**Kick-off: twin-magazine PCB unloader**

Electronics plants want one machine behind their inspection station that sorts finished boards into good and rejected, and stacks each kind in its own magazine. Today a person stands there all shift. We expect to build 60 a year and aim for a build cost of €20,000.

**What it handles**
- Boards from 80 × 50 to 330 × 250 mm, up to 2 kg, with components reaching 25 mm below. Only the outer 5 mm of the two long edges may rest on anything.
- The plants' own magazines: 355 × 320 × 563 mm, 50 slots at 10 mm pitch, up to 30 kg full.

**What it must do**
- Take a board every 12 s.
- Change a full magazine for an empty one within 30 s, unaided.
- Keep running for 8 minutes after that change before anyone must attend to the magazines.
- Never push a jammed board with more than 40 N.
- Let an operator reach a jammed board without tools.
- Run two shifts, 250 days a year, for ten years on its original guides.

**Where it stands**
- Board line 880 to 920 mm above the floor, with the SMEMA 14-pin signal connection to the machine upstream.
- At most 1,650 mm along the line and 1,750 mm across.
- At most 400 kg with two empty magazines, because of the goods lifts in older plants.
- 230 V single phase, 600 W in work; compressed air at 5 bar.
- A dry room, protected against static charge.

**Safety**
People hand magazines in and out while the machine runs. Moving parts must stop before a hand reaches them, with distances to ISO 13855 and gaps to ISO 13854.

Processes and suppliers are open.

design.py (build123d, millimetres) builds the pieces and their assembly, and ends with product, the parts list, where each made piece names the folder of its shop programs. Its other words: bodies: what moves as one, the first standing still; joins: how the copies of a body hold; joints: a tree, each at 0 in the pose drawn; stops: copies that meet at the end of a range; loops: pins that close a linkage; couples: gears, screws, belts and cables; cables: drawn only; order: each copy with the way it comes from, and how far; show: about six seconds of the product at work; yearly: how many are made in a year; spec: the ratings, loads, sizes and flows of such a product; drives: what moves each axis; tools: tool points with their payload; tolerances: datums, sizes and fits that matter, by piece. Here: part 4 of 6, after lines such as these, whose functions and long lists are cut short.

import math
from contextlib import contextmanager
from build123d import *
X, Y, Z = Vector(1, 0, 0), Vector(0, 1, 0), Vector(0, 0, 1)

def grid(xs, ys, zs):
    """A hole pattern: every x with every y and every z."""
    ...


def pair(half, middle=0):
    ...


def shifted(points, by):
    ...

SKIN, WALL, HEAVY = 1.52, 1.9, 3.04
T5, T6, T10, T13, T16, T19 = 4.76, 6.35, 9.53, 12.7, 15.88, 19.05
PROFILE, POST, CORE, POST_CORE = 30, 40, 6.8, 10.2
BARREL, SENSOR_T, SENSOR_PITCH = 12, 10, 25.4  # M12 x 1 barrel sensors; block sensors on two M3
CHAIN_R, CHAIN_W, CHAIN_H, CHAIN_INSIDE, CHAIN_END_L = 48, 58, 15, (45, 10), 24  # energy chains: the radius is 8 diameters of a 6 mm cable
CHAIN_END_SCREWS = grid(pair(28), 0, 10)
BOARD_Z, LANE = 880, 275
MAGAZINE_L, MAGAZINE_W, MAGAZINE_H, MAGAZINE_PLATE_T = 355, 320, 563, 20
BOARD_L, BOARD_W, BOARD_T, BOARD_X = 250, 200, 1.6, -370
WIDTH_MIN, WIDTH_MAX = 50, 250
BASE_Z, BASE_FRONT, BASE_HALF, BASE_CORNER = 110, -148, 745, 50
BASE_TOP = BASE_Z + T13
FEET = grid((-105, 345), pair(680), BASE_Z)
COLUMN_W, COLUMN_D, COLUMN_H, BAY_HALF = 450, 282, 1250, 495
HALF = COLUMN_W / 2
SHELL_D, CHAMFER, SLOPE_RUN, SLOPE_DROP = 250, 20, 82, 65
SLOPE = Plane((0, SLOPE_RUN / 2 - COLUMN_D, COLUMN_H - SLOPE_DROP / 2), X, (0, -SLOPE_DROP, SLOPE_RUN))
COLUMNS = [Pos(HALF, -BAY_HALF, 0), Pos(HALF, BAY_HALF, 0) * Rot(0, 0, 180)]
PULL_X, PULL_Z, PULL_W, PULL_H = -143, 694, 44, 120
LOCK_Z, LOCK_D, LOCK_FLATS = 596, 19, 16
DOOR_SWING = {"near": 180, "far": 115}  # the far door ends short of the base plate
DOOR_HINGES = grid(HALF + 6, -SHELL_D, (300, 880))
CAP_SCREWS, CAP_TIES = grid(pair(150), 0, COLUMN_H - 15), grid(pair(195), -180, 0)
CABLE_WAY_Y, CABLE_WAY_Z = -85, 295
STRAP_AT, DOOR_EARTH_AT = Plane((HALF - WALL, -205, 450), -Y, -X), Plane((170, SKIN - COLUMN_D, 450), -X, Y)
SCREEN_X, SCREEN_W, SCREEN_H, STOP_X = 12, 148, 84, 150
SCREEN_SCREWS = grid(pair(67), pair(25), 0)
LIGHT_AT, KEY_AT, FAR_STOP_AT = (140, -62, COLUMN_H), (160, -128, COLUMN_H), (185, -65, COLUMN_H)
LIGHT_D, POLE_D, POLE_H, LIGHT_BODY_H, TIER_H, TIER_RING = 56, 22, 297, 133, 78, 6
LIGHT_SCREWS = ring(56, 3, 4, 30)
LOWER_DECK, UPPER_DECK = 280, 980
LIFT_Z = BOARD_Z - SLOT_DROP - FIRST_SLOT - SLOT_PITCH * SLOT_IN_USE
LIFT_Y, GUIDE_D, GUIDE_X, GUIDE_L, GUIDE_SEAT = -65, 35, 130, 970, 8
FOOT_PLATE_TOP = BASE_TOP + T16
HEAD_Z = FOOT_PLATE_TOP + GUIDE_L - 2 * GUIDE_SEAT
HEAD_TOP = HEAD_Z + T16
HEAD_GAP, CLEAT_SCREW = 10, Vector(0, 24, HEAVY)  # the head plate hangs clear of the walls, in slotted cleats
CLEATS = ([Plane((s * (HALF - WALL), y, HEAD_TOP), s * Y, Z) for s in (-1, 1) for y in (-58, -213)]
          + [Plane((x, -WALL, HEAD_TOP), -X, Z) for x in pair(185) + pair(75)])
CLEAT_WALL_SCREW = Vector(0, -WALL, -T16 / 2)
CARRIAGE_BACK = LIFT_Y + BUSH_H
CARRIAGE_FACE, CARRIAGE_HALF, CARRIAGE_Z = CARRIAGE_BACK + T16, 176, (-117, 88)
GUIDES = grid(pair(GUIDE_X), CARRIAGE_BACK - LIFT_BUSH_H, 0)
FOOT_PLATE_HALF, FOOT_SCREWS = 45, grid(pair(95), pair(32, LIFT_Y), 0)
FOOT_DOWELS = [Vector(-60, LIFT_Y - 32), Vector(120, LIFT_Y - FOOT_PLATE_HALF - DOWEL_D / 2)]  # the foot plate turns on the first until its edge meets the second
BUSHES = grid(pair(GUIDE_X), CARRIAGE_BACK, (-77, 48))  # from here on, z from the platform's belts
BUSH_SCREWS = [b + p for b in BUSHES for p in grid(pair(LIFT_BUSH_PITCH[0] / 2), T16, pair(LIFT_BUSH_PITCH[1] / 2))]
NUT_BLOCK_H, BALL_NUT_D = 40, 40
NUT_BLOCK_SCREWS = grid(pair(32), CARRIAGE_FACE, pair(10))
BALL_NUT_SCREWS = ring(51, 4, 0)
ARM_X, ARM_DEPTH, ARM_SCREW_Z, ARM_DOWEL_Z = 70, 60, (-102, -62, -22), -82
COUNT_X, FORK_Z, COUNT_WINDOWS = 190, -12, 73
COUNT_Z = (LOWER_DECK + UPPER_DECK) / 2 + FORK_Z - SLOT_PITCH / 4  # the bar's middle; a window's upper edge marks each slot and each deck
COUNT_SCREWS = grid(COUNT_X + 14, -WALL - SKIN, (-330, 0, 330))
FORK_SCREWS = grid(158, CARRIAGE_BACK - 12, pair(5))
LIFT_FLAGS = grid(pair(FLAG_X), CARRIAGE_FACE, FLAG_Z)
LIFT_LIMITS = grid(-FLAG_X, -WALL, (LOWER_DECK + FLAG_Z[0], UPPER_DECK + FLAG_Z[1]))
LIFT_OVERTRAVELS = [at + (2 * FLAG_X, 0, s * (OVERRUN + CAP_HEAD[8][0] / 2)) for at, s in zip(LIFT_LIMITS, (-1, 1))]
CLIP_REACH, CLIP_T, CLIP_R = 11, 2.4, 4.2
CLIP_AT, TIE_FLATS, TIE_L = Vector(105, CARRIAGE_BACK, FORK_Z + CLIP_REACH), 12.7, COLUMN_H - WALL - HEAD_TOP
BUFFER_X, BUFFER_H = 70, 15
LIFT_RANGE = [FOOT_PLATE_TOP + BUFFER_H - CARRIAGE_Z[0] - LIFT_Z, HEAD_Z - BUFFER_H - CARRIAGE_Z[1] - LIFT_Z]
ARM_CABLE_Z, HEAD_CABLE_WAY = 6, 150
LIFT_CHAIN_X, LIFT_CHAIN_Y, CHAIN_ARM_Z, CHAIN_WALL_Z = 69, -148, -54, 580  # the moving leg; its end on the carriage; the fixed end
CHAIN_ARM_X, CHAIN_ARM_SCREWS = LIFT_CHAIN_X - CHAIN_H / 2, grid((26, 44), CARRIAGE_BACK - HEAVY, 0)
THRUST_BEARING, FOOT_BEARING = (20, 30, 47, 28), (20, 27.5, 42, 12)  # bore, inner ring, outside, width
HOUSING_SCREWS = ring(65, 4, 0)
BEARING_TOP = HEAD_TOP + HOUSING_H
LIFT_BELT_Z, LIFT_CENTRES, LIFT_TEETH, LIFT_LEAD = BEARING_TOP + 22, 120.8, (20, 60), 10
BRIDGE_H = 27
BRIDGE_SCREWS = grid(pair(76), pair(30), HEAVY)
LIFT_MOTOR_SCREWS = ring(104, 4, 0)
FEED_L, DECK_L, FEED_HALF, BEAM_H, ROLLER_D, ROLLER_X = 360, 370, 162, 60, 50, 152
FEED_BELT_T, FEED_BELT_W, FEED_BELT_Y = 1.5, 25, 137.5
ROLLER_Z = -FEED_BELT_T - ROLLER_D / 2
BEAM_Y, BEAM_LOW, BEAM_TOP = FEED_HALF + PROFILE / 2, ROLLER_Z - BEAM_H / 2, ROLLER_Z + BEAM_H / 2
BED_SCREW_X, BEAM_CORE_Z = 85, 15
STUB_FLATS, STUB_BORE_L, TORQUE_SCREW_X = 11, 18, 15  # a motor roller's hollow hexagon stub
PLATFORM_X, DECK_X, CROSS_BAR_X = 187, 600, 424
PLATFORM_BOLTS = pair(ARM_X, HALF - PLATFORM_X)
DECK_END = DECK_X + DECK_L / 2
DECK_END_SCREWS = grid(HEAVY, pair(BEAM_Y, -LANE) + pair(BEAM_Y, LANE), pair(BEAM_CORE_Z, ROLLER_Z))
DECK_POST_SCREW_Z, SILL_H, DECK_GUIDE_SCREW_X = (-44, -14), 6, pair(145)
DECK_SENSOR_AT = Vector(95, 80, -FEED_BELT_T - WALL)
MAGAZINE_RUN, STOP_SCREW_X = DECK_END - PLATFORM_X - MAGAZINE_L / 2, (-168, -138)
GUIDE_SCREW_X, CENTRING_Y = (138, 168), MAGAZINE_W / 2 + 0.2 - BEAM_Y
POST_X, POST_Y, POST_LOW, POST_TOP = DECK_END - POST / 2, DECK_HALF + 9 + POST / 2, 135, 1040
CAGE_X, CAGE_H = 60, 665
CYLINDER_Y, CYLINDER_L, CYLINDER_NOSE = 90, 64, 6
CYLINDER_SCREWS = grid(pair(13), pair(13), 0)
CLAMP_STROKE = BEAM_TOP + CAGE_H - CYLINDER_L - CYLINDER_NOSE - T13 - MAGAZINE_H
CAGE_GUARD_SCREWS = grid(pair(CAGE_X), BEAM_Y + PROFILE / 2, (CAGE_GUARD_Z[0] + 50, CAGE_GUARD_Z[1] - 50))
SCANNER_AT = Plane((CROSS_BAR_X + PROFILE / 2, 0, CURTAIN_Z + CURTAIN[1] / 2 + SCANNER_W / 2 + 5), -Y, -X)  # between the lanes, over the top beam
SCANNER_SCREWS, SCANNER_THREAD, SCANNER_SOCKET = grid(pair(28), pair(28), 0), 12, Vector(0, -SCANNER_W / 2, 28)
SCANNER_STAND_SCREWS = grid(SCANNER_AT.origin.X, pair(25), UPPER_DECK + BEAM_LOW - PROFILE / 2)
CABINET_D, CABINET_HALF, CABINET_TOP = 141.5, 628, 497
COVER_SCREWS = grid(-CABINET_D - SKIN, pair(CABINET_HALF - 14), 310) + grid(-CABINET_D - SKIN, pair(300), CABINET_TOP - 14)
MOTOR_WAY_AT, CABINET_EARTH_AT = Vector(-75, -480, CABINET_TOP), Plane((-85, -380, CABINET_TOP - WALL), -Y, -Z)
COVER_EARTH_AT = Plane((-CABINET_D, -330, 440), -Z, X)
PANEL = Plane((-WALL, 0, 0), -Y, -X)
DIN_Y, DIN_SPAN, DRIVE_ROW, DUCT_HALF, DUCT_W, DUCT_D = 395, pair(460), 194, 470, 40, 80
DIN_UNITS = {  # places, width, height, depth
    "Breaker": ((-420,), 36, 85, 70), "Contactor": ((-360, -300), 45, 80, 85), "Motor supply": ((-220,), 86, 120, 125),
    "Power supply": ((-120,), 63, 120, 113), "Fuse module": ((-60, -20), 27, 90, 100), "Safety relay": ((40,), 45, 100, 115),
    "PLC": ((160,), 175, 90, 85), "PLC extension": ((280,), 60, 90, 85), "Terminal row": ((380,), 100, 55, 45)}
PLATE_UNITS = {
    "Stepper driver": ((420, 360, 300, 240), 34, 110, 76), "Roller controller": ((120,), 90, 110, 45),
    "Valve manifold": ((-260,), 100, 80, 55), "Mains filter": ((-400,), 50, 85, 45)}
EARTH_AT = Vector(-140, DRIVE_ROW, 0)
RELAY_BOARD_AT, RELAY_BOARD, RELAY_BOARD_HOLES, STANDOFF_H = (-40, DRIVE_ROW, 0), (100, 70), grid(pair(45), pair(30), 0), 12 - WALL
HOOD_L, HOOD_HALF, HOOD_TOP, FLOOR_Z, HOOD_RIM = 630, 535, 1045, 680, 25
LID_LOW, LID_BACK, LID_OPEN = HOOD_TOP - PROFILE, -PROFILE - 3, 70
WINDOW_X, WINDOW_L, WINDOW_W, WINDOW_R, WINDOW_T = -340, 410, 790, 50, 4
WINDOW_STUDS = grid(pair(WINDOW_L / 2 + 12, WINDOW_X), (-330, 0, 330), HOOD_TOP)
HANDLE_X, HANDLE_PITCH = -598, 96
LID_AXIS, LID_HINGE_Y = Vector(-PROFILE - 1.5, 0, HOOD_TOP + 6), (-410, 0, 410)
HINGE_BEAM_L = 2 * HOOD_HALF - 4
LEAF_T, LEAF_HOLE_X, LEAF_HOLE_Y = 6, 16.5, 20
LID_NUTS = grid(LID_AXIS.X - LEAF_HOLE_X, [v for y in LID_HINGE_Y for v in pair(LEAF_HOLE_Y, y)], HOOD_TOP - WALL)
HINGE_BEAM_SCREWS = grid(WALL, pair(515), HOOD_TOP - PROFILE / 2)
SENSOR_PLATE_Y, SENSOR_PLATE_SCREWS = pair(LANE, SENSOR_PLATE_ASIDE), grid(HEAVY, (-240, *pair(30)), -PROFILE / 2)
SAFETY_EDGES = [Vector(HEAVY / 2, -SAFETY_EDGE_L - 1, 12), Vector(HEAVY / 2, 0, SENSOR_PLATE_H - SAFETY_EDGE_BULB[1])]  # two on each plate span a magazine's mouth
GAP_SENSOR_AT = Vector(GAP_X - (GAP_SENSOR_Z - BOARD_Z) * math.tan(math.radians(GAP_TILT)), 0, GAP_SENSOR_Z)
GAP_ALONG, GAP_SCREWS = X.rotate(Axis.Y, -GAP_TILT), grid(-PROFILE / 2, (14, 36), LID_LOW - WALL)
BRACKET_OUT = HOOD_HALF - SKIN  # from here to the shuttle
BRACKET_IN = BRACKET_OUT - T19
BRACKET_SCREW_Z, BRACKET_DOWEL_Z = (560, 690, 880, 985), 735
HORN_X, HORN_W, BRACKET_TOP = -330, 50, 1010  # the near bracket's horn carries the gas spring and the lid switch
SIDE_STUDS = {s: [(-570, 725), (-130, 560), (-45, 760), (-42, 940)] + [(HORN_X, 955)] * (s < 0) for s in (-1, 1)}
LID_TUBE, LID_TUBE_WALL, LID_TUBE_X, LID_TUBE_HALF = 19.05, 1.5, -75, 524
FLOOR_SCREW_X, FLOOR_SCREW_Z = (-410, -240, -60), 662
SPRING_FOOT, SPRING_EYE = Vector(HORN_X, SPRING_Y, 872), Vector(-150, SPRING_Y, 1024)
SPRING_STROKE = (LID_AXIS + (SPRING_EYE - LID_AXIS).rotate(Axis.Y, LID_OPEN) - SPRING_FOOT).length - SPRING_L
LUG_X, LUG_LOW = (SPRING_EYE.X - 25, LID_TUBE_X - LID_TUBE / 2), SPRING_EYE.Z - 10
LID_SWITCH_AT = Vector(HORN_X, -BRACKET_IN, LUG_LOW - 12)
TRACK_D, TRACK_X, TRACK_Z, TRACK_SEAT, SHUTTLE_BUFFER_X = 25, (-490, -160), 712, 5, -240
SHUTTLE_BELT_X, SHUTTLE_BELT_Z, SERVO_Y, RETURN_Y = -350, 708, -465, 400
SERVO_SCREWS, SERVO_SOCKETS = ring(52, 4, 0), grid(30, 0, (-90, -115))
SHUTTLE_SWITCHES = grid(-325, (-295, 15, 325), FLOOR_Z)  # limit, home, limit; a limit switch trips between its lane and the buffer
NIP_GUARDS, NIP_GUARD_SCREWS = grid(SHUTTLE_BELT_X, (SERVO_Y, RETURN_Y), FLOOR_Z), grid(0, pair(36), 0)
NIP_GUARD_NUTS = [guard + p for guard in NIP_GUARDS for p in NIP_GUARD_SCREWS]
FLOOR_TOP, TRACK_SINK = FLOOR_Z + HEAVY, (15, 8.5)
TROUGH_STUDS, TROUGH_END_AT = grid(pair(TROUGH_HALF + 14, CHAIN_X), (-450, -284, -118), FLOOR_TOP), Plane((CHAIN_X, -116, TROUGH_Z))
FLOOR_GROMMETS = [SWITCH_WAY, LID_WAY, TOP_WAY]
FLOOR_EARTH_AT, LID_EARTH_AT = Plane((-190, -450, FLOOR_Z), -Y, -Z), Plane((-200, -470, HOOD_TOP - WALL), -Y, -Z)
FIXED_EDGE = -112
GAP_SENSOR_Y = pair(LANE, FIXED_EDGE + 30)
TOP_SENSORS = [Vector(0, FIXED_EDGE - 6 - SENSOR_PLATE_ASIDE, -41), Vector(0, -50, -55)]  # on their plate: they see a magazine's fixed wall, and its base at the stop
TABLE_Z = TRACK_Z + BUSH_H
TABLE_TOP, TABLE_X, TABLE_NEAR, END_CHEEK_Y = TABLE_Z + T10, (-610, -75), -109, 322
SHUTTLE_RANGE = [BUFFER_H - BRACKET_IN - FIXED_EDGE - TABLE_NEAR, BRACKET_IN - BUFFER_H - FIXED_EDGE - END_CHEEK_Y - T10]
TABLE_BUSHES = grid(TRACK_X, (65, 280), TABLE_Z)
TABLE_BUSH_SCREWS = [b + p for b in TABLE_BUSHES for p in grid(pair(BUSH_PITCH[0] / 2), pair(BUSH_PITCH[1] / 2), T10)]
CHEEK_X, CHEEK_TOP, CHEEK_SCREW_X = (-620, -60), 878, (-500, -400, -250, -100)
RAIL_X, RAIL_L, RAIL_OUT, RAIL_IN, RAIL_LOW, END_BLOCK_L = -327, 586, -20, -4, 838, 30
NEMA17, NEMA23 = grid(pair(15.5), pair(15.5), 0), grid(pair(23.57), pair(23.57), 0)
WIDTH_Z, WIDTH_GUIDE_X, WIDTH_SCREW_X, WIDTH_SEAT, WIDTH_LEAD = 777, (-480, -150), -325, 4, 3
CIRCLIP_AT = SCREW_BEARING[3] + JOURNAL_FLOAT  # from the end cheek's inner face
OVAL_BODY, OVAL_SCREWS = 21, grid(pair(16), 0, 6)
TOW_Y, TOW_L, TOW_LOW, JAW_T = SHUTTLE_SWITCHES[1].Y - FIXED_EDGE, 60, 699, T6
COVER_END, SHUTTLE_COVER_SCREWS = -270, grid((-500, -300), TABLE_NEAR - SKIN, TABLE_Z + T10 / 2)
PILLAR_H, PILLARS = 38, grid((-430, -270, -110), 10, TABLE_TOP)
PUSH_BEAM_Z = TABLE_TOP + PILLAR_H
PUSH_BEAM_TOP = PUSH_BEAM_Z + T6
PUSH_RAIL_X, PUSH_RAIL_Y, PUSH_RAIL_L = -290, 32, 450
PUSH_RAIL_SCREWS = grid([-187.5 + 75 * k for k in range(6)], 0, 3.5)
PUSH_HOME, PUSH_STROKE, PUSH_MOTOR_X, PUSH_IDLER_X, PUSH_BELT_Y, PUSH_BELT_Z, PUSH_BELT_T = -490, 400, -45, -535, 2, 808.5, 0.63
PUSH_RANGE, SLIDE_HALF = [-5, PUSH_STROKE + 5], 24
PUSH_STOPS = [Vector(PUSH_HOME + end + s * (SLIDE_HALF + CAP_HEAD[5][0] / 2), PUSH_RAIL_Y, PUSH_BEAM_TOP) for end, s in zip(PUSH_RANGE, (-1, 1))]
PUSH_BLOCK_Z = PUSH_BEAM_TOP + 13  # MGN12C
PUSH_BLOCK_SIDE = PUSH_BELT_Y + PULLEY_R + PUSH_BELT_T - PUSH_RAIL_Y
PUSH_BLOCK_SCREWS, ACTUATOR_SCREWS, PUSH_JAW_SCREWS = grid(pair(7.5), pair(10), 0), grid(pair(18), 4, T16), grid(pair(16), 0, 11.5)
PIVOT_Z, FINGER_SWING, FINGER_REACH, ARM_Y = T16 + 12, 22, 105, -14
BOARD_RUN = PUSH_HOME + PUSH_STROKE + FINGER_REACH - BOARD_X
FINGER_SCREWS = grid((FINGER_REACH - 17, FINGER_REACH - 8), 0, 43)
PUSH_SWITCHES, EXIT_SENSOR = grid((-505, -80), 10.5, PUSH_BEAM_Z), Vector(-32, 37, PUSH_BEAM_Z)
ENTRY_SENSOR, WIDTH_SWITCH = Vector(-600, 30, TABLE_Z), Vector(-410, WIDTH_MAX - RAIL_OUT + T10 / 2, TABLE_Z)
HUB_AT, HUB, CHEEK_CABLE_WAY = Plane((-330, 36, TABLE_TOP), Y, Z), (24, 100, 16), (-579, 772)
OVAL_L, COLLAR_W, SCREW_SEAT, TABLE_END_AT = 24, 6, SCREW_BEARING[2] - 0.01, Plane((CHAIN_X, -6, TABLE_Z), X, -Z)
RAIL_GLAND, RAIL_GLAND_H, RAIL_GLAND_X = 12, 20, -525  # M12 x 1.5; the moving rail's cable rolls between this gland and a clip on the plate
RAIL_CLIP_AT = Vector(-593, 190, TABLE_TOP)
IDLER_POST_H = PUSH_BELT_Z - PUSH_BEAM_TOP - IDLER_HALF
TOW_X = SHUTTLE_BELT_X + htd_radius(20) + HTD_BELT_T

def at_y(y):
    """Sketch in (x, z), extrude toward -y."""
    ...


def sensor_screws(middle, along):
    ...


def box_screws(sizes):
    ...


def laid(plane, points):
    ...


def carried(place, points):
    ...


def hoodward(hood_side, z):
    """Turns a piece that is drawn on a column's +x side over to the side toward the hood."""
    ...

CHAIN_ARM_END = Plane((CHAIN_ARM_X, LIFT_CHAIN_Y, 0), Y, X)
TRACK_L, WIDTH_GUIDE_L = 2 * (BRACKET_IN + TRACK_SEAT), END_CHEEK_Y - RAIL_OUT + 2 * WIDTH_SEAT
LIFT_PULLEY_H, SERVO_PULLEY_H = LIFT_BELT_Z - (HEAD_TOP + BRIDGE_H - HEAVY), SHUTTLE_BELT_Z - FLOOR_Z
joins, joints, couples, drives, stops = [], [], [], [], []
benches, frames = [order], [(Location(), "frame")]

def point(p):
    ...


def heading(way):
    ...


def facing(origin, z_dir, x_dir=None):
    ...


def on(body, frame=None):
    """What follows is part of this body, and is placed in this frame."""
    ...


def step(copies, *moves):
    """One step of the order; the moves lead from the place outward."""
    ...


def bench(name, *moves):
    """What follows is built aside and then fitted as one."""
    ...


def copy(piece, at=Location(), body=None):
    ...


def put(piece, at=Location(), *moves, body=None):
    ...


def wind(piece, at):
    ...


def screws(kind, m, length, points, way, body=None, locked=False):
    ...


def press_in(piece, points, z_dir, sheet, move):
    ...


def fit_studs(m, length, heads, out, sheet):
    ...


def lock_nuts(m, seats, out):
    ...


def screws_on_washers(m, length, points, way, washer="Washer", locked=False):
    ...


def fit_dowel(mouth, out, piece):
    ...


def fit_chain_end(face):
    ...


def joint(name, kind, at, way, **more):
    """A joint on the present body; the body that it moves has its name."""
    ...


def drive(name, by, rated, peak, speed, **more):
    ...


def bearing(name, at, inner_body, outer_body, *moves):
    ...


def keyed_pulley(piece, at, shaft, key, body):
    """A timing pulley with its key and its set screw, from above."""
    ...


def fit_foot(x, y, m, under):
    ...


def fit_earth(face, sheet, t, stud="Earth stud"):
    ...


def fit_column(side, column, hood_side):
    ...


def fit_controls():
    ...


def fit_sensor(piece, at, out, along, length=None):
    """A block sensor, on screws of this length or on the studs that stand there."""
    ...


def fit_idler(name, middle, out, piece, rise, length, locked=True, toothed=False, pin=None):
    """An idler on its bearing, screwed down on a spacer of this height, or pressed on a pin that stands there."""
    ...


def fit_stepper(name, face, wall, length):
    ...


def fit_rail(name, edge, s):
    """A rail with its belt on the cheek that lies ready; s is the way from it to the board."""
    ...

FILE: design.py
def fit_pusher():
    with bench("pusher", Z * 150):
        put("Pusher beam")
        step([copy("Proximity switch", Pos(p)) for p in PUSH_SWITCHES] + [copy("Board sensor", Pos(EXIT_SENSOR))], -Z * 30)
        motor = fit_stepper("pusher motor", Plane((PUSH_MOTOR_X, PUSH_BELT_Y, PUSH_BEAM_Z), Y, Z), T6, 10)
        pulley = put("Pusher pulley", facing((PUSH_MOTOR_X, PUSH_BELT_Y, PUSH_BELT_Z), Z, Y), Z * 40, body="pusher motor")
        screws("Set", 3, 5, [Vector(PUSH_MOTOR_X, PUSH_BELT_Y + 7, PUSH_BELT_Z - 8.5)], -Y, "pusher motor", locked=True)
        home = Vector(PUSH_HOME, PUSH_RAIL_Y, PUSH_BLOCK_Z)
        joint("pusher", "slide", home, X, range=PUSH_RANGE)
        rail = Vector(PUSH_RAIL_X, PUSH_RAIL_Y, PUSH_BEAM_TOP)
        step([copy("Pusher rail", Pos(rail)), copy("Pusher carriage", Pos(PUSH_HOME, PUSH_RAIL_Y, PUSH_BEAM_TOP), "pusher")], Z * 40)
        screws("Cap", 3, 10, shifted(PUSH_RAIL_SCREWS, rail), -Z)
        benches[-1][-1]["aside"] = {"Pusher carriage-1": [50, 0, 0]}
        idler = fit_idler("pusher idler", Vector(PUSH_IDLER_X, PUSH_BELT_Y, PUSH_BELT_Z), Z, "Idler post", IDLER_POST_H, 35, locked=False, toothed=True)
        under = Vector(PUSH_IDLER_X, PUSH_BELT_Y, PUSH_BEAM_Z)
        put("Washer M5", facing(under, -Z), -Z * 20)
        lock_nuts(5, [under - Z], -Z)
        step([copy("Idler post", Pos(p)) for p in PUSH_STOPS], Z * 20)
        heads = screws("Cap", 5, 20, shifted(PUSH_STOPS, Z * IDLER_POST_H), -Z, locked=True)
        with on("pusher"):
            slide = put("Pusher slide", Pos(home), Z * 40)
            stops.extend({"joint": "pusher", "at": end, "between": [slide, head]} for end, head in zip(PUSH_RANGE, heads))
            screws("Cap", 3, 16, shifted(PUSH_BLOCK_SCREWS, home + Z * (T16 - 3.1)), -Z)
        belt = wind("Pusher belt", Pos(0, PUSH_BELT_Y, PUSH_BELT_Z))
        with on("pusher"):
            clamp = put("Pusher belt clamp", Pos(home + Y * PUSH_BLOCK_SIDE), -Y * 3, Z * 40)
            screws("Cap", 3, 12, shifted(PUSH_JAW_SCREWS, home + Y * (PUSH_BLOCK_SIDE - JAW_T)), Y)
            pivot = Pos(home + Z * PIVOT_Z) * Rot(0, FINGER_SWING, 0)
            joint("finger", "hinge", pivot.position, -Y, range=[0, FINGER_SWING])
            actuator = step([copy("Swing actuator", Pos(home)), copy("Swing shaft", pivot, "finger")], Z * 40)
            screws("Cap", 4, 35, shifted(ACTUATOR_SCREWS, home + Z * 24), -Z)
        with on("finger"):
            arm = pivot * Pos(0, ARM_Y, 0)
            with bench("finger", -Y * 20):
                stops.append({"joint": "finger", "at": FINGER_SWING, "between": [put("Pusher arm", arm), slide]})
                put("Pusher tip", arm, Y * 20)
                screws("Cap", 3, 16, carried(arm, FINGER_SCREWS), Y)
            screws("Set", 3, 5, carried(arm, [(-7.5, T6 / 2, 0)]), X.rotate(Axis.Y, FINGER_SWING), locked=True)
    screws("Cap", 6, 55, shifted(PILLARS, Z * (PILLAR_H + T6)), -Z)
    couples.append({"follows": "pusher motor", "drive": "pusher", "ratio": -360 / (2 * 36), "between": [pulley, clamp], "belt": belt})
    couples.append({"follows": "pusher idler", "drive": "pusher motor", "between": [idler, pulley], "belt": belt})
    drive("pusher", motor, 24, 30, 250)  # the driver's current limit spares a jammed board
    drive("finger", actuator, 0.3, 0.35, 75)


def fit_collars(y, travel):
    collars = step([copy("Stop collar", facing(p, Y, Z)) for p in grid(WIDTH_GUIDE_X, y, WIDTH_Z)], Y * 320)
    screws("Set", 3, 5, grid(WIDTH_GUIDE_X, y + COLLAR_W / 2, WIDTH_Z + 11), -Z, locked=True)
    stops.append({"joint": "width", "at": travel, "between": ["Width bush-1", collars[0]]})


def fit_shuttle():
    put("Shuttle plate")
    fit_chain_end(TABLE_END_AT)
    step([copy("Ball bush block", facing(p, -Z, X)) for p in TABLE_BUSHES], -Z * 30)
    screws("Cap", 8, 25, TABLE_BUSH_SCREWS, -Z)
    put("Tow block", Pos(TOW_X, TOW_Y, 0), -Z * 60)
    screws("Cap", 6, 20, grid(TOW_X + T16 / 2, pair(10, TOW_Y), TABLE_TOP), -Z)
    step([copy("Board sensor", Pos(ENTRY_SENSOR)), copy("Home switch", Pos(WIDTH_SWITCH))], -Z * 60)
    put("Sensor hub", HUB_AT.location, Z * 30)
    screws("Button", 4, 8, laid(HUB_AT, box_screws(HUB)), -Z)
    put("Cable clip", facing(RAIL_CLIP_AT, Z, Y), Z * 20)
    screws("Button", 4, 10, [RAIL_CLIP_AT + Z * CLIP_T], -Z)
    step([copy("Pusher pillar", Pos(p)) for p in PILLARS], Z * 30)
    fit_pusher()
    with bench("fixed rail", -Y * 100):
        put("Fixed cheek", Pos(0, RAIL_OUT - T10, 0))
        fit_rail("fixed belt", 0, 1)
    screws("Cap", 5, 20, grid(CHEEK_SCREW_X, RAIL_OUT - T10 / 2, TABLE_Z), Z)
    step([copy("Width shaft", facing(p, Y)) for p in grid(WIDTH_GUIDE_X, RAIL_OUT - WIDTH_SEAT, WIDTH_Z)], Y * 400)
    screws("Cap", 6, 16, grid(WIDTH_GUIDE_X, RAIL_OUT - T10, WIDTH_Z), Y)
    face = Plane((WIDTH_SCREW_X, RAIL_OUT - T10, WIDTH_Z), X, Y)
    joint("width screw", "hinge", face.origin, Y)
    motor = step([copy("Width motor", face.location), copy("Width screw", face.location, "width screw")], -Y * 450)
    screws("Cap", 4, 14, laid(face, shifted(NEMA23, -Z * 5)), Y)
    outside = BOARD_W - RAIL_OUT + T10
    joint("width", "slide", (WIDTH_SCREW_X, outside, WIDTH_Z), Y, range=[WIDTH_MIN - BOARD_W, WIDTH_MAX - BOARD_W], after={"shuttle": -LANE, "board": BOARD_RUN})
    fit_collars(outside + WIDTH_MIN - BOARD_W - OVAL_L - COLLAR_W, WIDTH_MIN - BOARD_W)
    with on("width"), bench("moving rail", Y * 200):
        put("Moving cheek", Pos(0, outside - T10, 0))
        put("Rail gland", facing((RAIL_GLAND_X, outside, CHEEK_CABLE_WAY[1]), Y, X), Y * 20)
        seats = [facing((x, outside, WIDTH_Z), Y, X) for x in (*WIDTH_GUIDE_X, WIDTH_SCREW_X)]
        nut = step([copy(piece, at) for piece, at in zip(("Width bush", "Width bush", "Width nut"), seats)], Y * 40)[-1]
        screws("Cap", 4, 14, [p for at in seats for p in carried(at, OVAL_SCREWS)], -Y)
        fit_rail("moving belt", BOARD_W, -1)
    fit_collars(outside + WIDTH_MAX - BOARD_W + OVAL_SCREWS[0].Z, WIDTH_MAX - BOARD_W)
    with bench("end cheek", Y * 40):
        cheek = put("End cheek", Pos(0, END_CHEEK_Y, 0))
        rings = bearing("Width bearing", facing((WIDTH_SCREW_X, END_CHEEK_Y, WIDTH_Z), Y), "width screw", None, -Y * 20)
        joins.append([rings[1], cheek, "press"])
    screws("Cap", 5, 20, grid(CHEEK_SCREW_X, END_CHEEK_Y + T10 / 2, TABLE_Z), Z)
    screws("Cap", 6, 16, grid(WIDTH_GUIDE_X, END_CHEEK_Y + T10, WIDTH_Z), -Y)
    circlip = put("Width circlip", facing((WIDTH_SCREW_X, END_CHEEK_Y + CIRCLIP_AT, WIDTH_Z), Y), Y * 20, body="width screw")
    joins.append([circlip, motor[1], "snap"])
    put("Motor cover", Location(), -Y * 100)
    screws("Button", 4, 8, SHUTTLE_COVER_SCREWS, Y)
    couples.append({"follows": "width screw", "drive": "width", "ratio": -360 / WIDTH_LEAD, "between": [motor[1], nut], "unit": True})
    drive("width", motor, 150, 400, 15)


def fit_hood_frame():
    joint("shuttle", "slide", (TRACK_X[0], 0, TRACK_Z), Y, range=SHUTTLE_RANGE)
    with bench("hood frame", -X * 200):
        floor = put("Hood floor")
        press_in("Clinch nut", NIP_GUARD_NUTS, -Z, floor, -Z * 10)
        fit_earth(FLOOR_EARTH_AT, floor, HEAVY)
        fit_studs(4, 12, TROUGH_STUDS, -Z, floor)
        with bench("chain trough", -Z * 30):
            press_in("Clinch nut", laid(TROUGH_END_AT.offset(-CHAIN_END_SCREWS[0].Z - WALL), CHAIN_END_SCREWS), -Z, put("Chain trough"), -Z * 10)
            fit_chain_end(TROUGH_END_AT)
        lock_nuts(4, shifted(TROUGH_STUDS, -Z * (HEAVY + WALL)), -Z)
        joins.extend([put("Floor grommet", Pos(p), Z * 20), floor, "snap"] for p in FLOOR_GROMMETS)
        servo, back = Vector(SHUTTLE_BELT_X, SERVO_Y, FLOOR_Z), Vector(SHUTTLE_BELT_X, RETURN_Y, FLOOR_Z)
        joint("shuttle pulley", "hinge", servo, Z)
        motor = step([copy("Shuttle servo", Pos(servo)), copy("Shuttle servo output", Pos(servo), "shuttle pulley")], -Z * 80)
        screws("Cap", 5, 12, shifted(SERVO_SCREWS, servo + Z * HEAVY), -Z, locked=True)
        pulley = keyed_pulley("Motor pulley", facing(servo + Z * SERVO_PULLEY_H, -Z, X), 12, 4, "shuttle pulley")
        step([copy(piece, Pos(p)) for piece, p in zip(("Proximity switch", "Home switch", "Proximity switch"), SHUTTLE_SWITCHES)], -Z * 50)
        for s, side in ((-1, "Near"), (1, "Far")):
            with bench(side + " bracket", s * Y * 50):
                fit_dowel(Vector(0, s * (BRACKET_IN + T19 / 2), BRACKET_DOWEL_Z), X, put(side + " hood bracket"))
                buffer = put("Buffer", facing((SHUTTLE_BUFFER_X, s * BRACKET_IN, TABLE_Z + T10 / 2), -s * Y), -s * Y * 20)
                stops.append({"joint": "shuttle", "at": SHUTTLE_RANGE[s > 0], "between": ["Shuttle plate-1", buffer]})
                if s < 0:
                    fit_sensor("Lid switch", LID_SWITCH_AT, Y, X, 16)
            screws("Cap", 6, 16, grid(FLOOR_SCREW_X, s * (BRACKET_IN - HEAVY), FLOOR_SCREW_Z), s * Y)
            if s < 0:
                step([copy("Shuttle shaft", facing(p, Y)) for p in grid(TRACK_X, -TRACK_L / 2, TRACK_Z)], Y * 20, Z * 100)
            screws("Cap", 8, 20, grid(TRACK_X, s * (BRACKET_OUT - TRACK_SINK[1]), TRACK_Z), -s * Y)
            if s < 0:
                with on("shuttle", Pos(0, FIXED_EDGE, 0)), bench("shuttle", Y * 800):
                    fit_shuttle()
                joint("return pulley", "hinge", back, Z)
                idler = step([copy("Return axle", Pos(back + Z * HEAVY)), copy("Return pulley", Pos(back + Z * SERVO_PULLEY_H), "return pulley")], Z * 50)[1]
                screws("Cap", 8, 16, [back], Z, locked=True)
                belt = wind("Shuttle belt", Pos(SHUTTLE_BELT_X, 0, SHUTTLE_BELT_Z))
                with on("shuttle", Pos(0, FIXED_EDGE, 0)):
                    clamp = put("Shuttle belt clamp", Pos(TOW_X, TOW_Y, 0), -X * 5, Y * 270, Z * 100)
                    screws("Cap", 5, 20, grid(TOW_X - JAW_T, pair(22, TOW_Y), SHUTTLE_BELT_Z + 16), X, locked=True)
        step([copy("Nip guard", Pos(p + Z * HEAVY)) for p in NIP_GUARDS], Z * 60)
        screws("Button", 4, 8, shifted(NIP_GUARD_NUTS, Z * (HEAVY + WALL)), -Z)
    for y in pair(BRACKET_IN + T19 / 2):
        put("Backing bar", Pos(WALL, y, 0), X * 30)
        screws("Cap", 8, 25, grid(WALL + T6, y, BRACKET_SCREW_Z), -X)
    couples.append({"follows": "shuttle pulley", "drive": "shuttle", "ratio": 360 / (5 * 20), "between": [pulley, clamp], "belt": belt})
    couples.append({"follows": "return pulley", "drive": "shuttle pulley", "between": [idler, pulley], "belt": belt})
    drive("shuttle", motor, 220, 270, 300)  # the drive's current limit keeps to the belt's working pull


def fit_hinge_beam():
    middle, half = Vector(-PROFILE / 2, 0, HOOD_TOP - PROFILE / 2), HINGE_BEAM_L / 2
    plate_screws = [p + (0, y, HOOD_TOP) for y in SENSOR_PLATE_Y for p in SENSOR_PLATE_SCREWS]
    gap_screws = [p + Y * y for y in GAP_SENSOR_Y for p in GAP_SCREWS]
    with bench("hinge beam", Z * 300):
        beam = put("Hinge beam", facing(middle - Y * half, Y, X))
        step([copy("Slot nut M4", facing((middle.X, v, HOOD_TOP), Z, Y)) for y in LID_HINGE_Y for v in pair(LEAF_HOLE_Y, y)], Y * 1100)
        step([copy("Slot nut M6", facing((0, p.Y, p.Z), X, Y)) for p in HINGE_BEAM_SCREWS + plate_screws], Y * 1100)
        step([copy("Slot nut M4", facing(p + Z * WALL, -Z, Y)) for p in gap_screws], Y * 1100)
        for s in (-1, 1):
            joins.append([put("Beam cap", facing(middle + Y * s * half, s * Y, X), s * Y * 20), beam, "press"])  # the caps' pegs are ribbed
        for y in SENSOR_PLATE_Y:
            put("Sensor plate", Pos(0, y, HOOD_TOP), X * 20)
            for at in TOP_SENSORS:
                fit_sensor("Photo sensor", at + (0, y, HOOD_TOP), -X, Y, 14)
        screws("Button", 6, 10, plate_screws, -X)
        for y in GAP_SENSOR_Y:
            with on("frame", Pos(0, y, 0)), bench(f"gap sensor {y}", -Z * 30):
                fit_studs(3, 18, sensor_screws(GAP_SENSOR_AT + Y * WALL, GAP_ALONG), -Y, put("Gap bracket"))
                fit_sensor("Gap sensor", GAP_SENSOR_AT, -Y, GAP_ALONG)
        screws("Button", 4, 10, gap_screws, Z)
    screws("Button", 6, 10, HINGE_BEAM_SCREWS, -X)

def fit_lift(side, hood_side):
    lift, spindle, rotor = side + " lift", side + " lift screw", side + " lift rotor"
    level, axis = Z * LIFT_Z, Y * LIFT_Y
    joint(lift, "slide", axis + level, Z, range=LIFT_RANGE)
    joint(spindle, "hinge", axis + Z * BEARING_TOP, Z)
    bar, fork, chain_arm = [hoodward(hood_side, z) for z in (COUNT_Z, LIFT_Z + FORK_Z, LIFT_Z + CHAIN_ARM_Z)]
    put("Count bar", bar, -Y * 14, -hood_side * X * 120, -Y * 100)
    lock_nuts(4, carried(bar, COUNT_SCREWS), -Y)
    for piece, spots in (("Limit switch", LIFT_LIMITS), ("Overtravel switch", LIFT_OVERTRAVELS)):
        for at in spots:
            fit_sensor(piece, at, -Y, X)
    for at in FOOT_DOWELS:
        fit_dowel(at + Z * BASE_TOP, Z, "Base plate-1")
    with bench(side + " foot plate", Z * 1200):
        put("Foot plate", Pos(0, 0, BASE_TOP))
        low = put("Buffer", Pos(BUFFER_X, CARRIAGE_BACK + T16 / 2, FOOT_PLATE_TOP), Z * 20)
        step([copy("Lift shaft", Pos(p)) for p in shifted(GUIDES, Z * (FOOT_PLATE_TOP - GUIDE_SEAT))], Z * 20)
        screws("Cap", 10, 25, shifted(GUIDES, Z * BASE_TOP), Z)
    screws("Cap", 6, 25, shifted(FOOT_SCREWS, Z * FOOT_PLATE_TOP), -Z)
    with on(lift), bench(side + " carriage", Z * 1200):
        carriage = put("Carriage plate", Pos(level))
        step([copy("Lift bush block", facing(p + level, -Y, X)) for p in BUSHES], -Y * 30)
        seat = axis + level - Z * (NUT_BLOCK_H / 2)
        put("Nut block", Pos(seat), -Y * 60)
        screws("Cap", 8, 30, shifted(BUSH_SCREWS + NUT_BLOCK_SCREWS, level), -Y)
        screws("Cap", 8, 16, shifted(LIFT_FLAGS, level), -Y, locked=True)
        put("Cable gland", facing(level + (hood_side * ARM_X, CARRIAGE_BACK, ARM_CABLE_Z), -Y, X), -Y * 80)
        clip = level + (hood_side * CLIP_AT.X, CLIP_AT.Y, CLIP_AT.Z)
        put("Cable clip", facing(clip, -Y, X), -Y * 80)
        screws("Button", 4, 8, [clip - Y * CLIP_T], Y)
        put("Count fork", fork, -Y * 80)
        screws("Cap", 3, 20, carried(fork, FORK_SCREWS), Y)
        screw, nut = step([copy("Ball screw", Pos(axis), spindle), copy("Ball nut", Pos(seat))], -Z * 900)
        screws("Cap", 6, 25, shifted(BALL_NUT_SCREWS, seat - Z * 12), Z)
        rings = bearing("Foot bearing", Pos(axis + Z * (FOOT_PLATE_TOP - FOOT_BEARING[3])), spindle, "frame", -Z * 30)
        joins.append([rings[0], screw, "press"])
    with bench(side + " head plate", Z * 200):
        put("Head plate", Pos(0, 0, HEAD_Z))
        high = put("Buffer", facing((BUFFER_X, CARRIAGE_BACK + T16 / 2, HEAD_Z), -Z), -Z * 20)
    stops.extend({"joint": lift, "at": end, "between": [carriage, buffer]} for end, buffer in zip(LIFT_RANGE, (low, high)))
    screws("Cap", 10, 25, shifted(GUIDES, Z * HEAD_TOP), -Z)
    step([copy("Head cleat", cleat.location) for cleat in CLEATS], Z * 200)
    for cleat in CLEATS:
        screws("Button", 5, 8, laid(cleat, [CLEAT_WALL_SCREW]), cleat.y_dir)
    screws_on_washers(6, 16, [cleat.from_local_coords(CLEAT_SCREW) for cleat in CLEATS], -Z, locked=True)
    put("Bearing housing", Pos(axis + Z * HEAD_TOP), Z * 200)
    rings = bearing("Thrust bearing", Pos(axis + Z * (BEARING_TOP - THRUST_BEARING[3])), spindle, None, Z * 200)
    put("Lock nut", Pos(axis + Z * BEARING_TOP), Z * 200, body=spindle)
    put("Bearing cap", Pos(axis + Z * BEARING_TOP), Z * 200)
    screws("Cap", 6, 40, shifted(HOUSING_SCREWS, axis + Z * (BEARING_TOP + HEAVY)), -Z)
    wheel = keyed_pulley("Screw pulley", Pos(axis + Z * LIFT_BELT_Z), 15, 5, spindle)
    bridge = axis - Y * LIFT_CENTRES + Z * HEAD_TOP
    joint(rotor, "hinge", bridge, Z)
    with bench(side + " lift motor", Z * 350):
        put("Motor bridge", Pos(bridge))
        face = Pos(bridge + Z * (BRIDGE_H - HEAVY))
        motor = step([copy("Lift motor", face), copy("Lift rotor", face, rotor)], -Z * 80)
        screws("Cap", 6, 12, shifted(LIFT_MOTOR_SCREWS, bridge + Z * BRIDGE_H), -Z, locked=True)
        pinion = keyed_pulley("Motor pulley", face * Pos(0, 0, LIFT_PULLEY_H), 12, 4, rotor)
    screws_on_washers(6, 16, shifted(BRIDGE_SCREWS, bridge), -Z, locked=True)
    belt = wind("Lift belt", Pos(axis + Z * LIFT_BELT_Z))
    with on(lift):
        for x in pair(ARM_X):
            with bench(f"{side} arm {x}", Y * 50):
                fit_dowel(level + (x, CARRIAGE_FACE, ARM_DOWEL_Z), -Y, put("Lift arm", Pos(x, 0, LIFT_Z)))
        screws("Cap", 8, 35, shifted(grid(pair(ARM_X), CARRIAGE_BACK, ARM_SCREW_Z), level), Y)
        with bench(side + " chain arm", -Y * 250):
            put("Chain arm", chain_arm)
            fit_chain_end(Plane(chain_arm * CHAIN_ARM_END.location))
        screws("Button", 4, 12, carried(chain_arm, CHAIN_ARM_SCREWS), Y)
    couples.append({"follows": spindle, "drive": lift, "ratio": -360 / LIFT_LEAD, "between": [screw, nut], "unit": True})
    couples.append({"follows": rotor, "drive": spindle, "between": [pinion, wheel], "belt": belt})
    drive(lift, motor, 1000, 1400, 75, brake=True)


def build_feed(name, beam, outward, motor_x, top_nuts):
    """A magazine conveyor. The motor roller's cable leaves through the beam on the outward side."""
    def fit_beam(s):
        seats = grid(pair(BED_SCREW_X), s * FEED_HALF, ROLLER_Z - BEAM_CORE_Z)
        with bench(f"{name} beam {s}", s * Y * 30):
            profile = put(beam, Pos(0, s * BEAM_Y, ROLLER_Z))
            step([copy("Slot nut M6", facing(p, -s * Y, X)) for p in seats], X * 400)
            step([copy("Slot nut M4", facing(p, Z, X)) for p in grid(top_nuts, s * BEAM_Y, BEAM_TOP)], X * 400)
            if s == outward:
                put("Torque plate", facing((motor_x, s * FEED_HALF, ROLLER_Z), -s * Y, X), -s * Y * 20)
                screws("Cap", 5, 35, grid(pair(TORQUE_SCREW_X, motor_x), s * (FEED_HALF + PROFILE), ROLLER_Z), -s * Y, locked=True)
                press_in("Cable bush", [(motor_x, s * (FEED_HALF + PROFILE), ROLLER_Z)], s * Y, profile, s * Y * 20)
        screws("Button", 6, 10, shifted(seats, -s * Y * WALL), s * Y)

    bed, wheels = put("Feed bed"), []
    if beam == "Deck beam":
        press_in("Bed stud", sensor_screws(DECK_SENSOR_AT + Z * WALL, X), -Z, bed, Z * 25)
        fit_sensor("Magazine sensor", DECK_SENSOR_AT, -Z, X)
    fit_beam(outward)
    for x, piece, body in ((motor_x, "Motor roller", name), (-motor_x, "Idler roller", name + " idler")):
        at = facing((x, 0, ROLLER_Z), outward * Y, X)
        joint(body, "hinge", at.position, Y)
        wheels.append(step([copy(piece + " axle", at), copy(piece + " tube", at, body)], -outward * Y * 30))
    fit_beam(-outward)
    for s, xs in ((outward, -motor_x), (-outward, pair(ROLLER_X))):
        screws("Cap", 8, 45, grid(xs, s * (FEED_HALF + PROFILE), ROLLER_Z), -s * Y, locked=True)
    belts = [wind("Feed belt", Pos(0, 0, ROLLER_Z) * at_y(y).location) for y in pair(FEED_BELT_Y)]
    couples.append({"follows": name + " idler", "drive": name, "between": [wheels[1][1], wheels[0][1]], "belt": belts[0]})  # both belts drive it
    drive(name, wheels[0], 2.5, 4, 220)  # 100 mm/s


def fit_platform(side, outward):
    posts, roof = grid(pair(CAGE_X), pair(BEAM_Y), BEAM_TOP), Z * (BEAM_TOP + CAGE_H)
    with bench(side + " platform", Z * 12, X * 500):
        build_feed(side + " platform feed", "Platform beam", outward, ROLLER_X, STOP_SCREW_X + GUIDE_SCREW_X)
        step([copy("Cage post", Pos(p)) for p in posts], Z * 30)
        screws_on_washers(8, 80, shifted(posts, -Z * BEAM_H), Z)
        turn, out = Rot(0, 0, 90 - 90 * outward), outward * Y
        seats = carried(turn, CAGE_GUARD_SCREWS)
        step([copy("Slot nut M4", facing(p, out, Z)) for p in seats], Z * CAGE_H)
        put("Cage guard", turn, out * 30)
        screws("Button", 4, 10, shifted(seats, out * WALL), -out, locked=True)
        for piece in ("Magazine stop", "Magazine guide"):
            step([copy(piece, facing((0, s * BEAM_Y, BEAM_TOP + T5 / 2), s * Z, X)) for s in (-1, 1)], Z * 30)
        screws("Button", 4, 12, grid(STOP_SCREW_X + GUIDE_SCREW_X, pair(BEAM_Y), BEAM_TOP + T5), -Z)
    screws_on_washers(6, 80, grid(PLATFORM_BOLTS, pair(BEAM_Y), BEAM_TOP), -Z, "Thick washer")
    clamp = joint(side + " clamp", "slide", Z * MAGAZINE_H, Z, range=[0, round(CLAMP_STROKE, 1)])
    with bench(side + " cage roof", Z * 250):
        put("Cage roof", Pos(roof))
        for y in pair(CYLINDER_Y):
            cylinder = step([copy("Clamp cylinder", Pos(roof + Y * y)), copy("Clamp rod", Pos(0, y, MAGAZINE_H + T13), clamp)], -Z * 30)
            screws("Button", 5, 16, shifted(CYLINDER_SCREWS, roof + (0, y, T10)), -Z)
        put("Clamp bar", Pos(0, 0, MAGAZINE_H), -Z * 30, body=clamp)
        screws("Cap", 6, 16, grid(0, pair(CYLINDER_Y), MAGAZINE_H + 6.7), Z, clamp, locked=True)
    screws("Cap", 8, 25, shifted(posts, Z * (CAGE_H + T10)), -Z)
    drive(clamp, cylinder, 240, 290, 50)  # the second cylinder, on the same valve, adds as much again


def fit_scanner():
    step([copy("Slot nut M6", facing(p, X, Y)) for p in SCANNER_STAND_SCREWS], Y * 600)
    with bench("scanner", X * 30):
        put("Safety scanner", SCANNER_AT.location)
        put("Scanner stand", Location(), X * 30)
        screws("Button", 5, 16, laid(SCANNER_AT.offset(-T6), SCANNER_SCREWS), -X, locked=True)
    screws_on_washers(6, 16, shifted(SCANNER_STAND_SCREWS, X * T6), -X, locked=True)


def fit_decks():
    for deck, level in zip(("lower", "upper"), (LOWER_DECK, UPPER_DECK)):
        bar = Vector(CROSS_BAR_X, 0, level + BEAM_LOW - PROFILE / 2)
        bolts = grid(CROSS_BAR_X, pair(BEAM_Y, -LANE) + pair(BEAM_Y, LANE), level + BEAM_LOW)
        with bench(deck + " cross bar", X * 100):
            put("Cross bar", facing(bar - Y * BAY_HALF, Y, X))
            step([copy("Slot nut M6", facing(p, Z, Y)) for p in bolts], Y * 1000)
            if level == UPPER_DECK:
                fit_scanner()
        for end in (-1, 1):
            put("Cap screw M8x16", facing(bar + Y * end * (BAY_HALF + WALL), end * Y), end * Y * 130, -X * 100, end * Y * 200)
        for side, _, outward in SIDES:
            with on("frame", Pos(DECK_X, outward * LANE, level)), bench(f"{side} {deck} deck", Z * 5, X * 200):
                build_feed(f"{side} {deck} feed", "Deck beam", outward, -ROLLER_X, DECK_GUIDE_SCREW_X)
                step([copy("Deck guide", facing((0, s * BEAM_Y, BEAM_TOP), Z, s * X)) for s in (-1, 1)], Z * 30)
                screws("Button", 4, 10, grid(DECK_GUIDE_SCREW_X, pair(BEAM_Y), BEAM_TOP + SKIN), -Z)
        screws_on_washers(6, 70, shifted(bolts, Z * BEAM_H), -Z, "Thick washer")
        put("Deck end plate", Pos(DECK_END, 0, level), X * 50)
        screws("Cap", 8, 16, shifted(DECK_END_SCREWS, (DECK_END, 0, level)), -X)
    for s in (-1, 1):
        y = s * POST_Y
        holes = grid(DECK_END, y, [level + z for level in (LOWER_DECK, UPPER_DECK) for z in DECK_POST_SCREW_Z])
        with bench(f"post {s}", s * Y * 50):
            post = put("Rear post", Pos(POST_X, y, POST_LOW))
            step([copy("Slot nut M6", facing(p, X, Z)) for p in holes], Z * 900)
            joins.append([put("Post cap", Pos(POST_X, y, POST_TOP), Z * 20), post, "press"])
            put("Post shoe", Pos(POST_X, y, POST_LOW), -Z * 20)
            fit_foot(POST_X, y, 12, POST_LOW - T6)
        screws("Button", 6, 10, shifted(holes, X * HEAVY), -X)


def fit_hood_skin():
    sides = []
    for s, side in ((-1, "Near"), (1, "Far")):
        studs = [Vector(x, s * HOOD_HALF, z) for x, z in SIDE_STUDS[s]]
        with bench(side + " hood side", s * Y * 60):
            sides.append(put(side + " hood side"))
            press_in("Press stud", studs, -s * Y, sides[-1], s * Y * 40)
        for p in studs:
            put("Nut M5", facing(p - s * Y * (SKIN + T19), -s * Y), -s * Y * 12, -X * 650)
    joint("lid", "hinge", LID_AXIS, Y, range=[0, LID_OPEN], holds_by=["Gas spring tube-1", "Gas spring rod-1"])
    leaf_screws = shifted(LID_NUTS, Z * (WALL + LEAF_T))
    with on("lid"):
        with bench("lid", Z * 300):
            lid = put("Lid")
            tube = put("Lid tube", facing((LID_TUBE_X, 0, HOOD_TOP - WALL - LID_TUBE / 2), Y, X), -Z * 40)
            lugs = step([copy("Lid lug"), copy("Lid lug", Pos(HORN_X - sum(LUG_X) / 2, (T6 + SENSOR_T) / 2, 0))], -Z * 40)
            joins.extend([piece, lid, "weld"] for piece in (tube, *lugs))  # short TIG fillets
            fit_earth(LID_EARTH_AT, lid, WALL, "Stud M5x12")
            press_in("Clinch nut", LID_NUTS, -Z, lid, -Z * 40)
            press_in("Window stud", WINDOW_STUDS, -Z, lid, Z * 20)
            put("Window", Location(), -Z * 50)
            for piece, drop in (("Washer M4", WALL + WINDOW_T), ("Lock nut M4", WALL + WINDOW_T + 0.8)):
                step([copy(piece, facing(p - Z * drop, -Z)) for p in WINDOW_STUDS], -Z * 40)
            put("Lid handle", Pos(HANDLE_X, 0, HOOD_TOP), Z * 20)
            screws("Button", 4, 8, grid(HANDLE_X, pair(HANDLE_PITCH / 2), HOOD_TOP - WALL), Z)
        for y in LID_HINGE_Y:
            step([copy("Beam leaf", Pos(LID_AXIS + Y * y), "frame"), copy("Lid leaf", Pos(LID_AXIS + Y * y))], Z * 60)
        screws("Button", 4, 12, leaf_screws, -Z)
    screws("Button", 4, 14, shifted(leaf_screws, X * 2 * LEAF_HOLE_X), -Z)
    along = (SPRING_EYE - SPRING_FOOT).normalized()
    with on(joint("gas spring", "hinge", SPRING_FOOT, Y)):
        joint("gas spring rod", "slide", SPRING_FOOT, along, range=[0, round(SPRING_STROKE, 2)])
        at = facing(SPRING_FOOT, along, Y.cross(along))
        spring = step([copy("Gas spring tube", at), copy("Gas spring rod", at, "gas spring rod")], Y * 60, -Z * 40, -X * 700)
    put("Shoulder screw", facing(SPRING_FOOT - Y * 8, Y), Y * 30)
    put("Shoulder screw", facing(SPRING_EYE - Y * 8, Y), Y * 60, -Z * 50, -X * 600, body="lid")
    stops.extend([{"joint": "lid", "at": 0, "between": [lid, sides[0]]}, {"joint": "lid", "at": LID_OPEN, "between": spring}])


def fit_safety_edges():
    for k, y in enumerate(SENSOR_PLATE_Y, 1):
        joins.extend([put("Safety edge", Pos(at + (0, y, HOOD_TOP)), Z * 40), f"Sensor plate-{k}", "clamp"] for at in SAFETY_EDGES)


def fit_panel_device(parts, block, plane):
    head = step([copy(part, plane.location) for part in parts], plane.z_dir * 40)
    joins.extend([knob, head[0], "press"] for knob in head[1:])  # the mushroom slides and latches in its collar
    put(block, plane.offset(-WALL).location, -plane.z_dir * 30)


def fit_cap_and_door(side):
    with bench(side + " cap", Z * 150):
        cap = put(side.capitalize() + " cap")
        press_in("Clinch nut", shifted(CAP_SCREWS, -Y * 2 * WALL), -Y, cap, -Y * 10)
        fit_studs(5, 12, shifted(CAP_TIES, Z * COLUMN_H), -Z, cap)
        step([copy("Cap tie", Pos(p)) for p in shifted(CAP_TIES, Z * HEAD_TOP)], -Z * 30)
        if side == "near":
            press_in("Clinch nut", shifted(LIGHT_SCREWS, Vector(LIGHT_AT) - Z * (4 + WALL)), -Z, cap, -Z * 10)
            screen = SLOPE.location * Pos(SCREEN_X, 0, 0)
            step([copy("Screen", screen), copy("Screen glass", screen)], SLOPE.z_dir * 50)
            screws("Button", 4, 6, carried(screen, shifted(SCREEN_SCREWS, -Z * WALL)), SLOPE.z_dir)
            fit_panel_device(["Stop button disc", "Stop mushroom"], "Stop contacts", Plane(SLOPE.location * Pos(STOP_X, 0, 0)))
            fit_panel_device(["Power switch"], "Switch contacts", Plane(KEY_AT))
            top = Pos(LIGHT_AT) * Pos(0, 0, POLE_H + LIGHT_BODY_H)
            step([copy("Light pole", Pos(LIGHT_AT)), copy("Light body", Pos(LIGHT_AT) * Pos(0, 0, POLE_H))]
                 + [copy(colour + " lens", top * Pos(0, 0, k * TIER_H)) for k, colour in enumerate(("Green", "Amber", "Red"))]
                 + [copy("Light ring", top * Pos(0, 0, k * TIER_H - TIER_RING)) for k in (1, 2, 3)], Z * 50)
            for at in shifted(LIGHT_SCREWS, LIGHT_AT):
                screws("Button", 4, 8, [at], -Z)
        else:
            fit_panel_device(["Stop button collar", "Stop mushroom"], "Stop contacts", Plane(FAR_STOP_AT))
    screws("Button", 4, 8, CAP_SCREWS, -Y)
    step([copy("Cap screw M6x25", facing(p, -Z)) for p in shifted(CAP_TIES, Z * HEAD_Z)], -Z * 80, -Y * 200)
    door, lock = side + " door", side + " lock"
    joint(door, "hinge", DOOR_HINGES[0], Z, range=[0, DOOR_SWING[side]], after={lock: 90}, holds_by="hand")
    with on(door), bench(door, X * 20, -Y * 100):
        leaf = put("Door")
        for at in DOOR_HINGES:
            joins.append([put("Door knuckle", Pos(at), X * 30), leaf, "weld"])
        fit_earth(DOOR_EARTH_AT, leaf, SKIN, "Stud M5x12")
        joins.append([put("Door pull", facing((PULL_X, -COLUMN_D, PULL_Z), -Y, X), -Y * 40), leaf, "snap"])
        at = facing((PULL_X, -COLUMN_D, LOCK_Z), -Y, X)
        put("Lock body", at, -Y * 50)
        put("Lock ring nut", at * Pos(0, 0, -SKIN - 4), Y * 40)
        put("Lock cam", at, Y * 40, body=joint(lock, "hinge", at.position, -Y, range=[0, 90]))
    benches[-1][-1]["turn"] = {"at": point((20 - HALF, -SHELL_D - WALL, 0)), "axis": [0, 0, 1], "angle": -1}  # the cam hooks behind its jamb
    step([copy("Door hinge pin", Pos(at)) for at in DOOR_HINGES], Z * 70)


SIDES = (("near", COLUMNS[0], -1), ("far", COLUMNS[1], 1))
put("Base plate")
for foot in FEET:
    fit_foot(foot.X, foot.Y, 16, BASE_Z)
for side, column, s in SIDES:
    fit_column(side, column, s)
fit_controls()
fit_hood_frame()
fit_hinge_beam()
for side, column, s in SIDES:
    with on("frame", column):
        fit_lift(side, s)
for side, column, s in SIDES:
    with on(side + " lift", Pos(PLATFORM_X, s * LANE, LIFT_Z)):
        fit_platform(side, s)
        unclamped = {side + " lift": UPPER_DECK - LIFT_Z, side + " clamp": 22}  # full ones leave at the upper deck
        # A magazine only lies on the belts, which carry it to either deck
        with on(joint(side + " magazine", "slide", Vector(), X, range=[0, MAGAZINE_RUN], after=unclamped, lifts_off=True)):
            step([copy("Magazine plate", Pos(0, 0, z)) for z in (0, MAGAZINE_H - MAGAZINE_PLATE_T)]
                 + [copy("Magazine wall", Pos(0, FIXED_EDGE + k * BOARD_W, 0) * Rot(0, 0, 180 * k)) for k in range(2)], X * 450)
fit_decks()
fit_hood_skin()
fit_safety_edges()
for side, column, s in SIDES:
    with on("frame", column):
        fit_cap_and_door(side)
with bench("cabinet cover", Z * 8, -X * 50):
    fit_earth(COVER_EARTH_AT, put("Cabinet cover"), SKIN, "Stud M5x12")
screws("Button", 4, 8, COVER_SCREWS, X)
with on("shuttle"):  # the board only lies on the edge belts, and stays in the magazine once it is pushed
    joint("board", "slide", (BOARD_X, FIXED_EDGE, BOARD_Z), X, range=[0, BOARD_RUN], after={"shuttle": -LANE}, lifts_off=True)
    put("Work board", Pos(BOARD_X, FIXED_EDGE, BOARD_Z), -X * 600, body="board")

# Supply rails
#   230 V 10 A   mains inlet > lockable main switch > breaker > mains filter > power supply, fan, contactors
#   230 V 8.4 A  two contactors in series > two inverters (1.6 A each), servo drive (2.8 A), motor supply (2.4 A)
#   earth        mains inlet > terminal row > a stud each on back plate, cabinet, cover, hood floor, lid and columns; a strap from each column to its door
#   24 V 10 A    power supply > fuse module (2 A a branch) > terminal row > PLC, safety relay, screen, relay board, sensors, light
#   24 V 20 A    motor supply > fuse module (4 A a stepper driver, 6 A for the roller controller); all ten motors together take 13.8 A
#   air 5 bar    regulator with lockable shut-off, outside > air inlet > valve manifold
# Motors and actuators
#   lift motors with brakes   the inverter in the same column and its brake output, 7-core 0.75 mm2
#   shuttle servo, encoder    servo drive, 4-core 0.75 mm2 and an encoder cable through the column grommet and the cabinet's top
#   four steppers, encoders   one stepper driver each, hybrid cables through the cabinet's top and the shuttle's chain
#   six motor rollers         roller controller, 8-core cables by the lifts' chains and the deck grommets
#   finger, four clamps       one valve for the finger and a bistable one for each lift, 4 mm hoses in the same chains
# Stop circuit: the safety relay has two zones; the power switch's spring-return contact resets it
#   two stop buttons, lid switch, two door switches   drop both contactors (their mirror contacts are read back), which sets the brakes,
#                                                     take the torque off all three drives and open the dump valve
#   light curtain     takes the torque off both inverters and sets the brakes while a hand or a magazine is between deck and lift
#   safety scanner    the same above the curtain; supply and both outputs in one cable, by the near column's upper deck grommet
#   safety edges      the same when a magazine presses a hand down on the hinge beam; four in series, by the junction box and the conduit
#   overtravel switches   straight to their inverter, which then runs only the other way
# Inputs (45 of 52) and outputs (38 of 40: five pulse axes 10, inverters with creep speed 6, rollers 12, valves 5, light 3, line 2)
#   count forks, level switches, clamp reeds, deck sensors, power switch, screen, light   PLC, a cable each through the column grommet
#   shuttle switches, gap, top and empties' sensors   PLC, by the junction box and the conduit; lift and shuttle wait while the gap's beam is broken
#   board sensors, pusher and width switches   PLC, by the sensor hub, the shuttle's chain, the junction box and the conduit
#   line socket   relay board: two relays send machine ready and alarm, and two read board available and reject
cables = []
HOSE, GREY, EARTH = "black plastic", "grey plastic", "#9ab82a plastic"


def cable(d, *route, finish="black rubber"):
    """A cable round these corners; a name among them is the body that carries the following ones, a fourth number a bend's radius."""
    body, corners = "frame", []
    for item in route:
        if isinstance(item, str):
            body = item
        else:
            x, y, z, radius = (*item, 4 * d)[:4]
            corners.append((body, Vector(x, y, z), radius))
    runs = [b[1] - a[1] for a, b in zip(corners, corners[1:])]
    wish = [0, *(c[2] * math.tan(math.radians(a.get_angle(b)) / 2) for c, a, b in zip(corners[1:], runs, runs[1:])), 0]
    share = [1, *(min(1, run.length / max(a + b, 0.1)) for run, a, b in zip(runs, wish, wish[1:])), 1]
    setback = [w * min(a, b) for w, a, b in zip(wish, share, share[1:])]
    through = []
    for k, run in enumerate(runs):
        way = run.normalized()
        ends = [(corners[k][0], corners[k][1] + way * setback[k]), (corners[k + 1][0], corners[k + 1][1] - way * setback[k + 1])]
        through += [[name, point(at), heading(way)] for name, at in ends[:1 + ((ends[1][1] - ends[0][1]).length > 0.1)]]
    cables.append({"d": d, "finish": finish, "through": through})


def chain(route):
    for aside in pair(CHAIN_W / 2 - 3):
        cable(6, *route(aside), finish=HOSE)


def terminal(name, depth, aside=0, k=0):
    """From a unit on the back plate into the duct, where the cables take five steps in turn, past its middle as seen from the unit."""
    if name in DIN_UNITS:
        x, y = DIN_UNITS[name][0][k], DIN_Y - DIN_UNITS[name][2] / 2
    elif name in PLATE_UNITS:
        x, y = PLATE_UNITS[name][0][k], DRIVE_ROW + PLATE_UNITS[name][2] / 2
    else:
        x, y = RELAY_BOARD_AT[0], DRIVE_ROW + RELAY_BOARD[1] / 2
    return laid(PANEL, grid(x + aside, (y, CABLE_WAY_Z + math.copysign(2 + 3 * (len(cables) % 5), CABLE_WAY_Z - y)), depth))


def wire_cabinet():
    def link(d, depth, start, end, finish=GREY):
        cable(d, *terminal(start[0], depth, *start[1:]), *terminal(end[0], depth, *end[1:])[::-1], finish=finish)

    link(7, 18, ["Breaker"], ["Mains filter"])
    link(4, 16, ["Mains filter", 20], ["Terminal row", 20], EARTH)
    link(7, 26, ["Mains filter"], ["Contactor"])
    link(7, 26, ["Mains filter", 20], ["Power supply", -20])
    link(7, 58, ["Contactor"], ["Contactor", 0, 1])
    link(7, 48, ["Contactor", 0, 1], ["Motor supply", -20])
    link(6, 18, ["Power supply", 20], ["Fuse module"])
    link(8, 60, ["Motor supply", 20], ["Fuse module", 0, 1])
    link(7, 26, ["Fuse module"], ["Terminal row", -40])
    link(5, 18, ["Terminal row", -40], ["Safety relay"])
    link(8, 22, ["Terminal row", -20], ["PLC", 80])
    link(5, 18, ["Fuse module", 0, 1], ["Roller controller"])
    link(4, 62, ["PLC", 80], ["PLC extension"])
    link(4, 56, ["PLC", -80], ["Safety relay"])
    link(8, 27, ["PLC extension"], ["Roller controller"])
    link(5, 17, ["PLC", -80], ["Relay board", 20])
    link(5, 30, ["PLC", -60], ["Valve manifold", 17])
    link(4, 48, ["Safety relay"], ["Valve manifold", -37])
    for k in range(2):
        link(5, 34 + 6 * k, ["Safety relay"], ["Contactor", 0, k])
    for k in range(4):
        link(5, 42 + 6 * k, ["Fuse module", 0, 1], ["Stepper driver", 0, k])
        link(4, 18, ["PLC", 40 - 40 * k], ["Stepper driver", 0, k])
    x, y, _ = EARTH_AT
    cable(4, *terminal("Terminal row", 18), *laid(PANEL, [(x, CABLE_WAY_Z, 18), (x, y + 65, 18), (x, y + 38, 3), (x, y + 21, 3)]), finish=EARTH)
    bond = laid(CABINET_EARTH_AT, grid(0, (-65, -21), 3))
    cable(4, (bond[0].X, bond[0].Y, DIN_Y + DIN_UNITS["Terminal row"][2] / 2), *bond, finish=EARTH)
    front, bond = -WALL - DIN_UNITS["Terminal row"][3], laid(COVER_EARTH_AT, grid(0, (-120, -21), 3))
    cable(4, *grid((front, -100), -340, DIN_Y), (-100, -340, 350), (bond[0].X, bond[0].Y, 350), *bond, finish=EARTH)
    start = terminal("Mains filter", 20, -20)
    cable(4, *start, (start[1].X, -560, start[1].Z), (start[1].X, -560, 356), (start[1].X, 39.6 + WALL - CABINET_HALF, 356))


def in_column(s, x, depth, z, *radius):
    return (x, s * (BAY_HALF + depth), z, *radius)


def over_floor(s, x):
    """Behind the lift, from the wall toward the hood as far as x."""
    return [in_column(s, 50, 215, 150), in_column(s, x, 215, 150)]
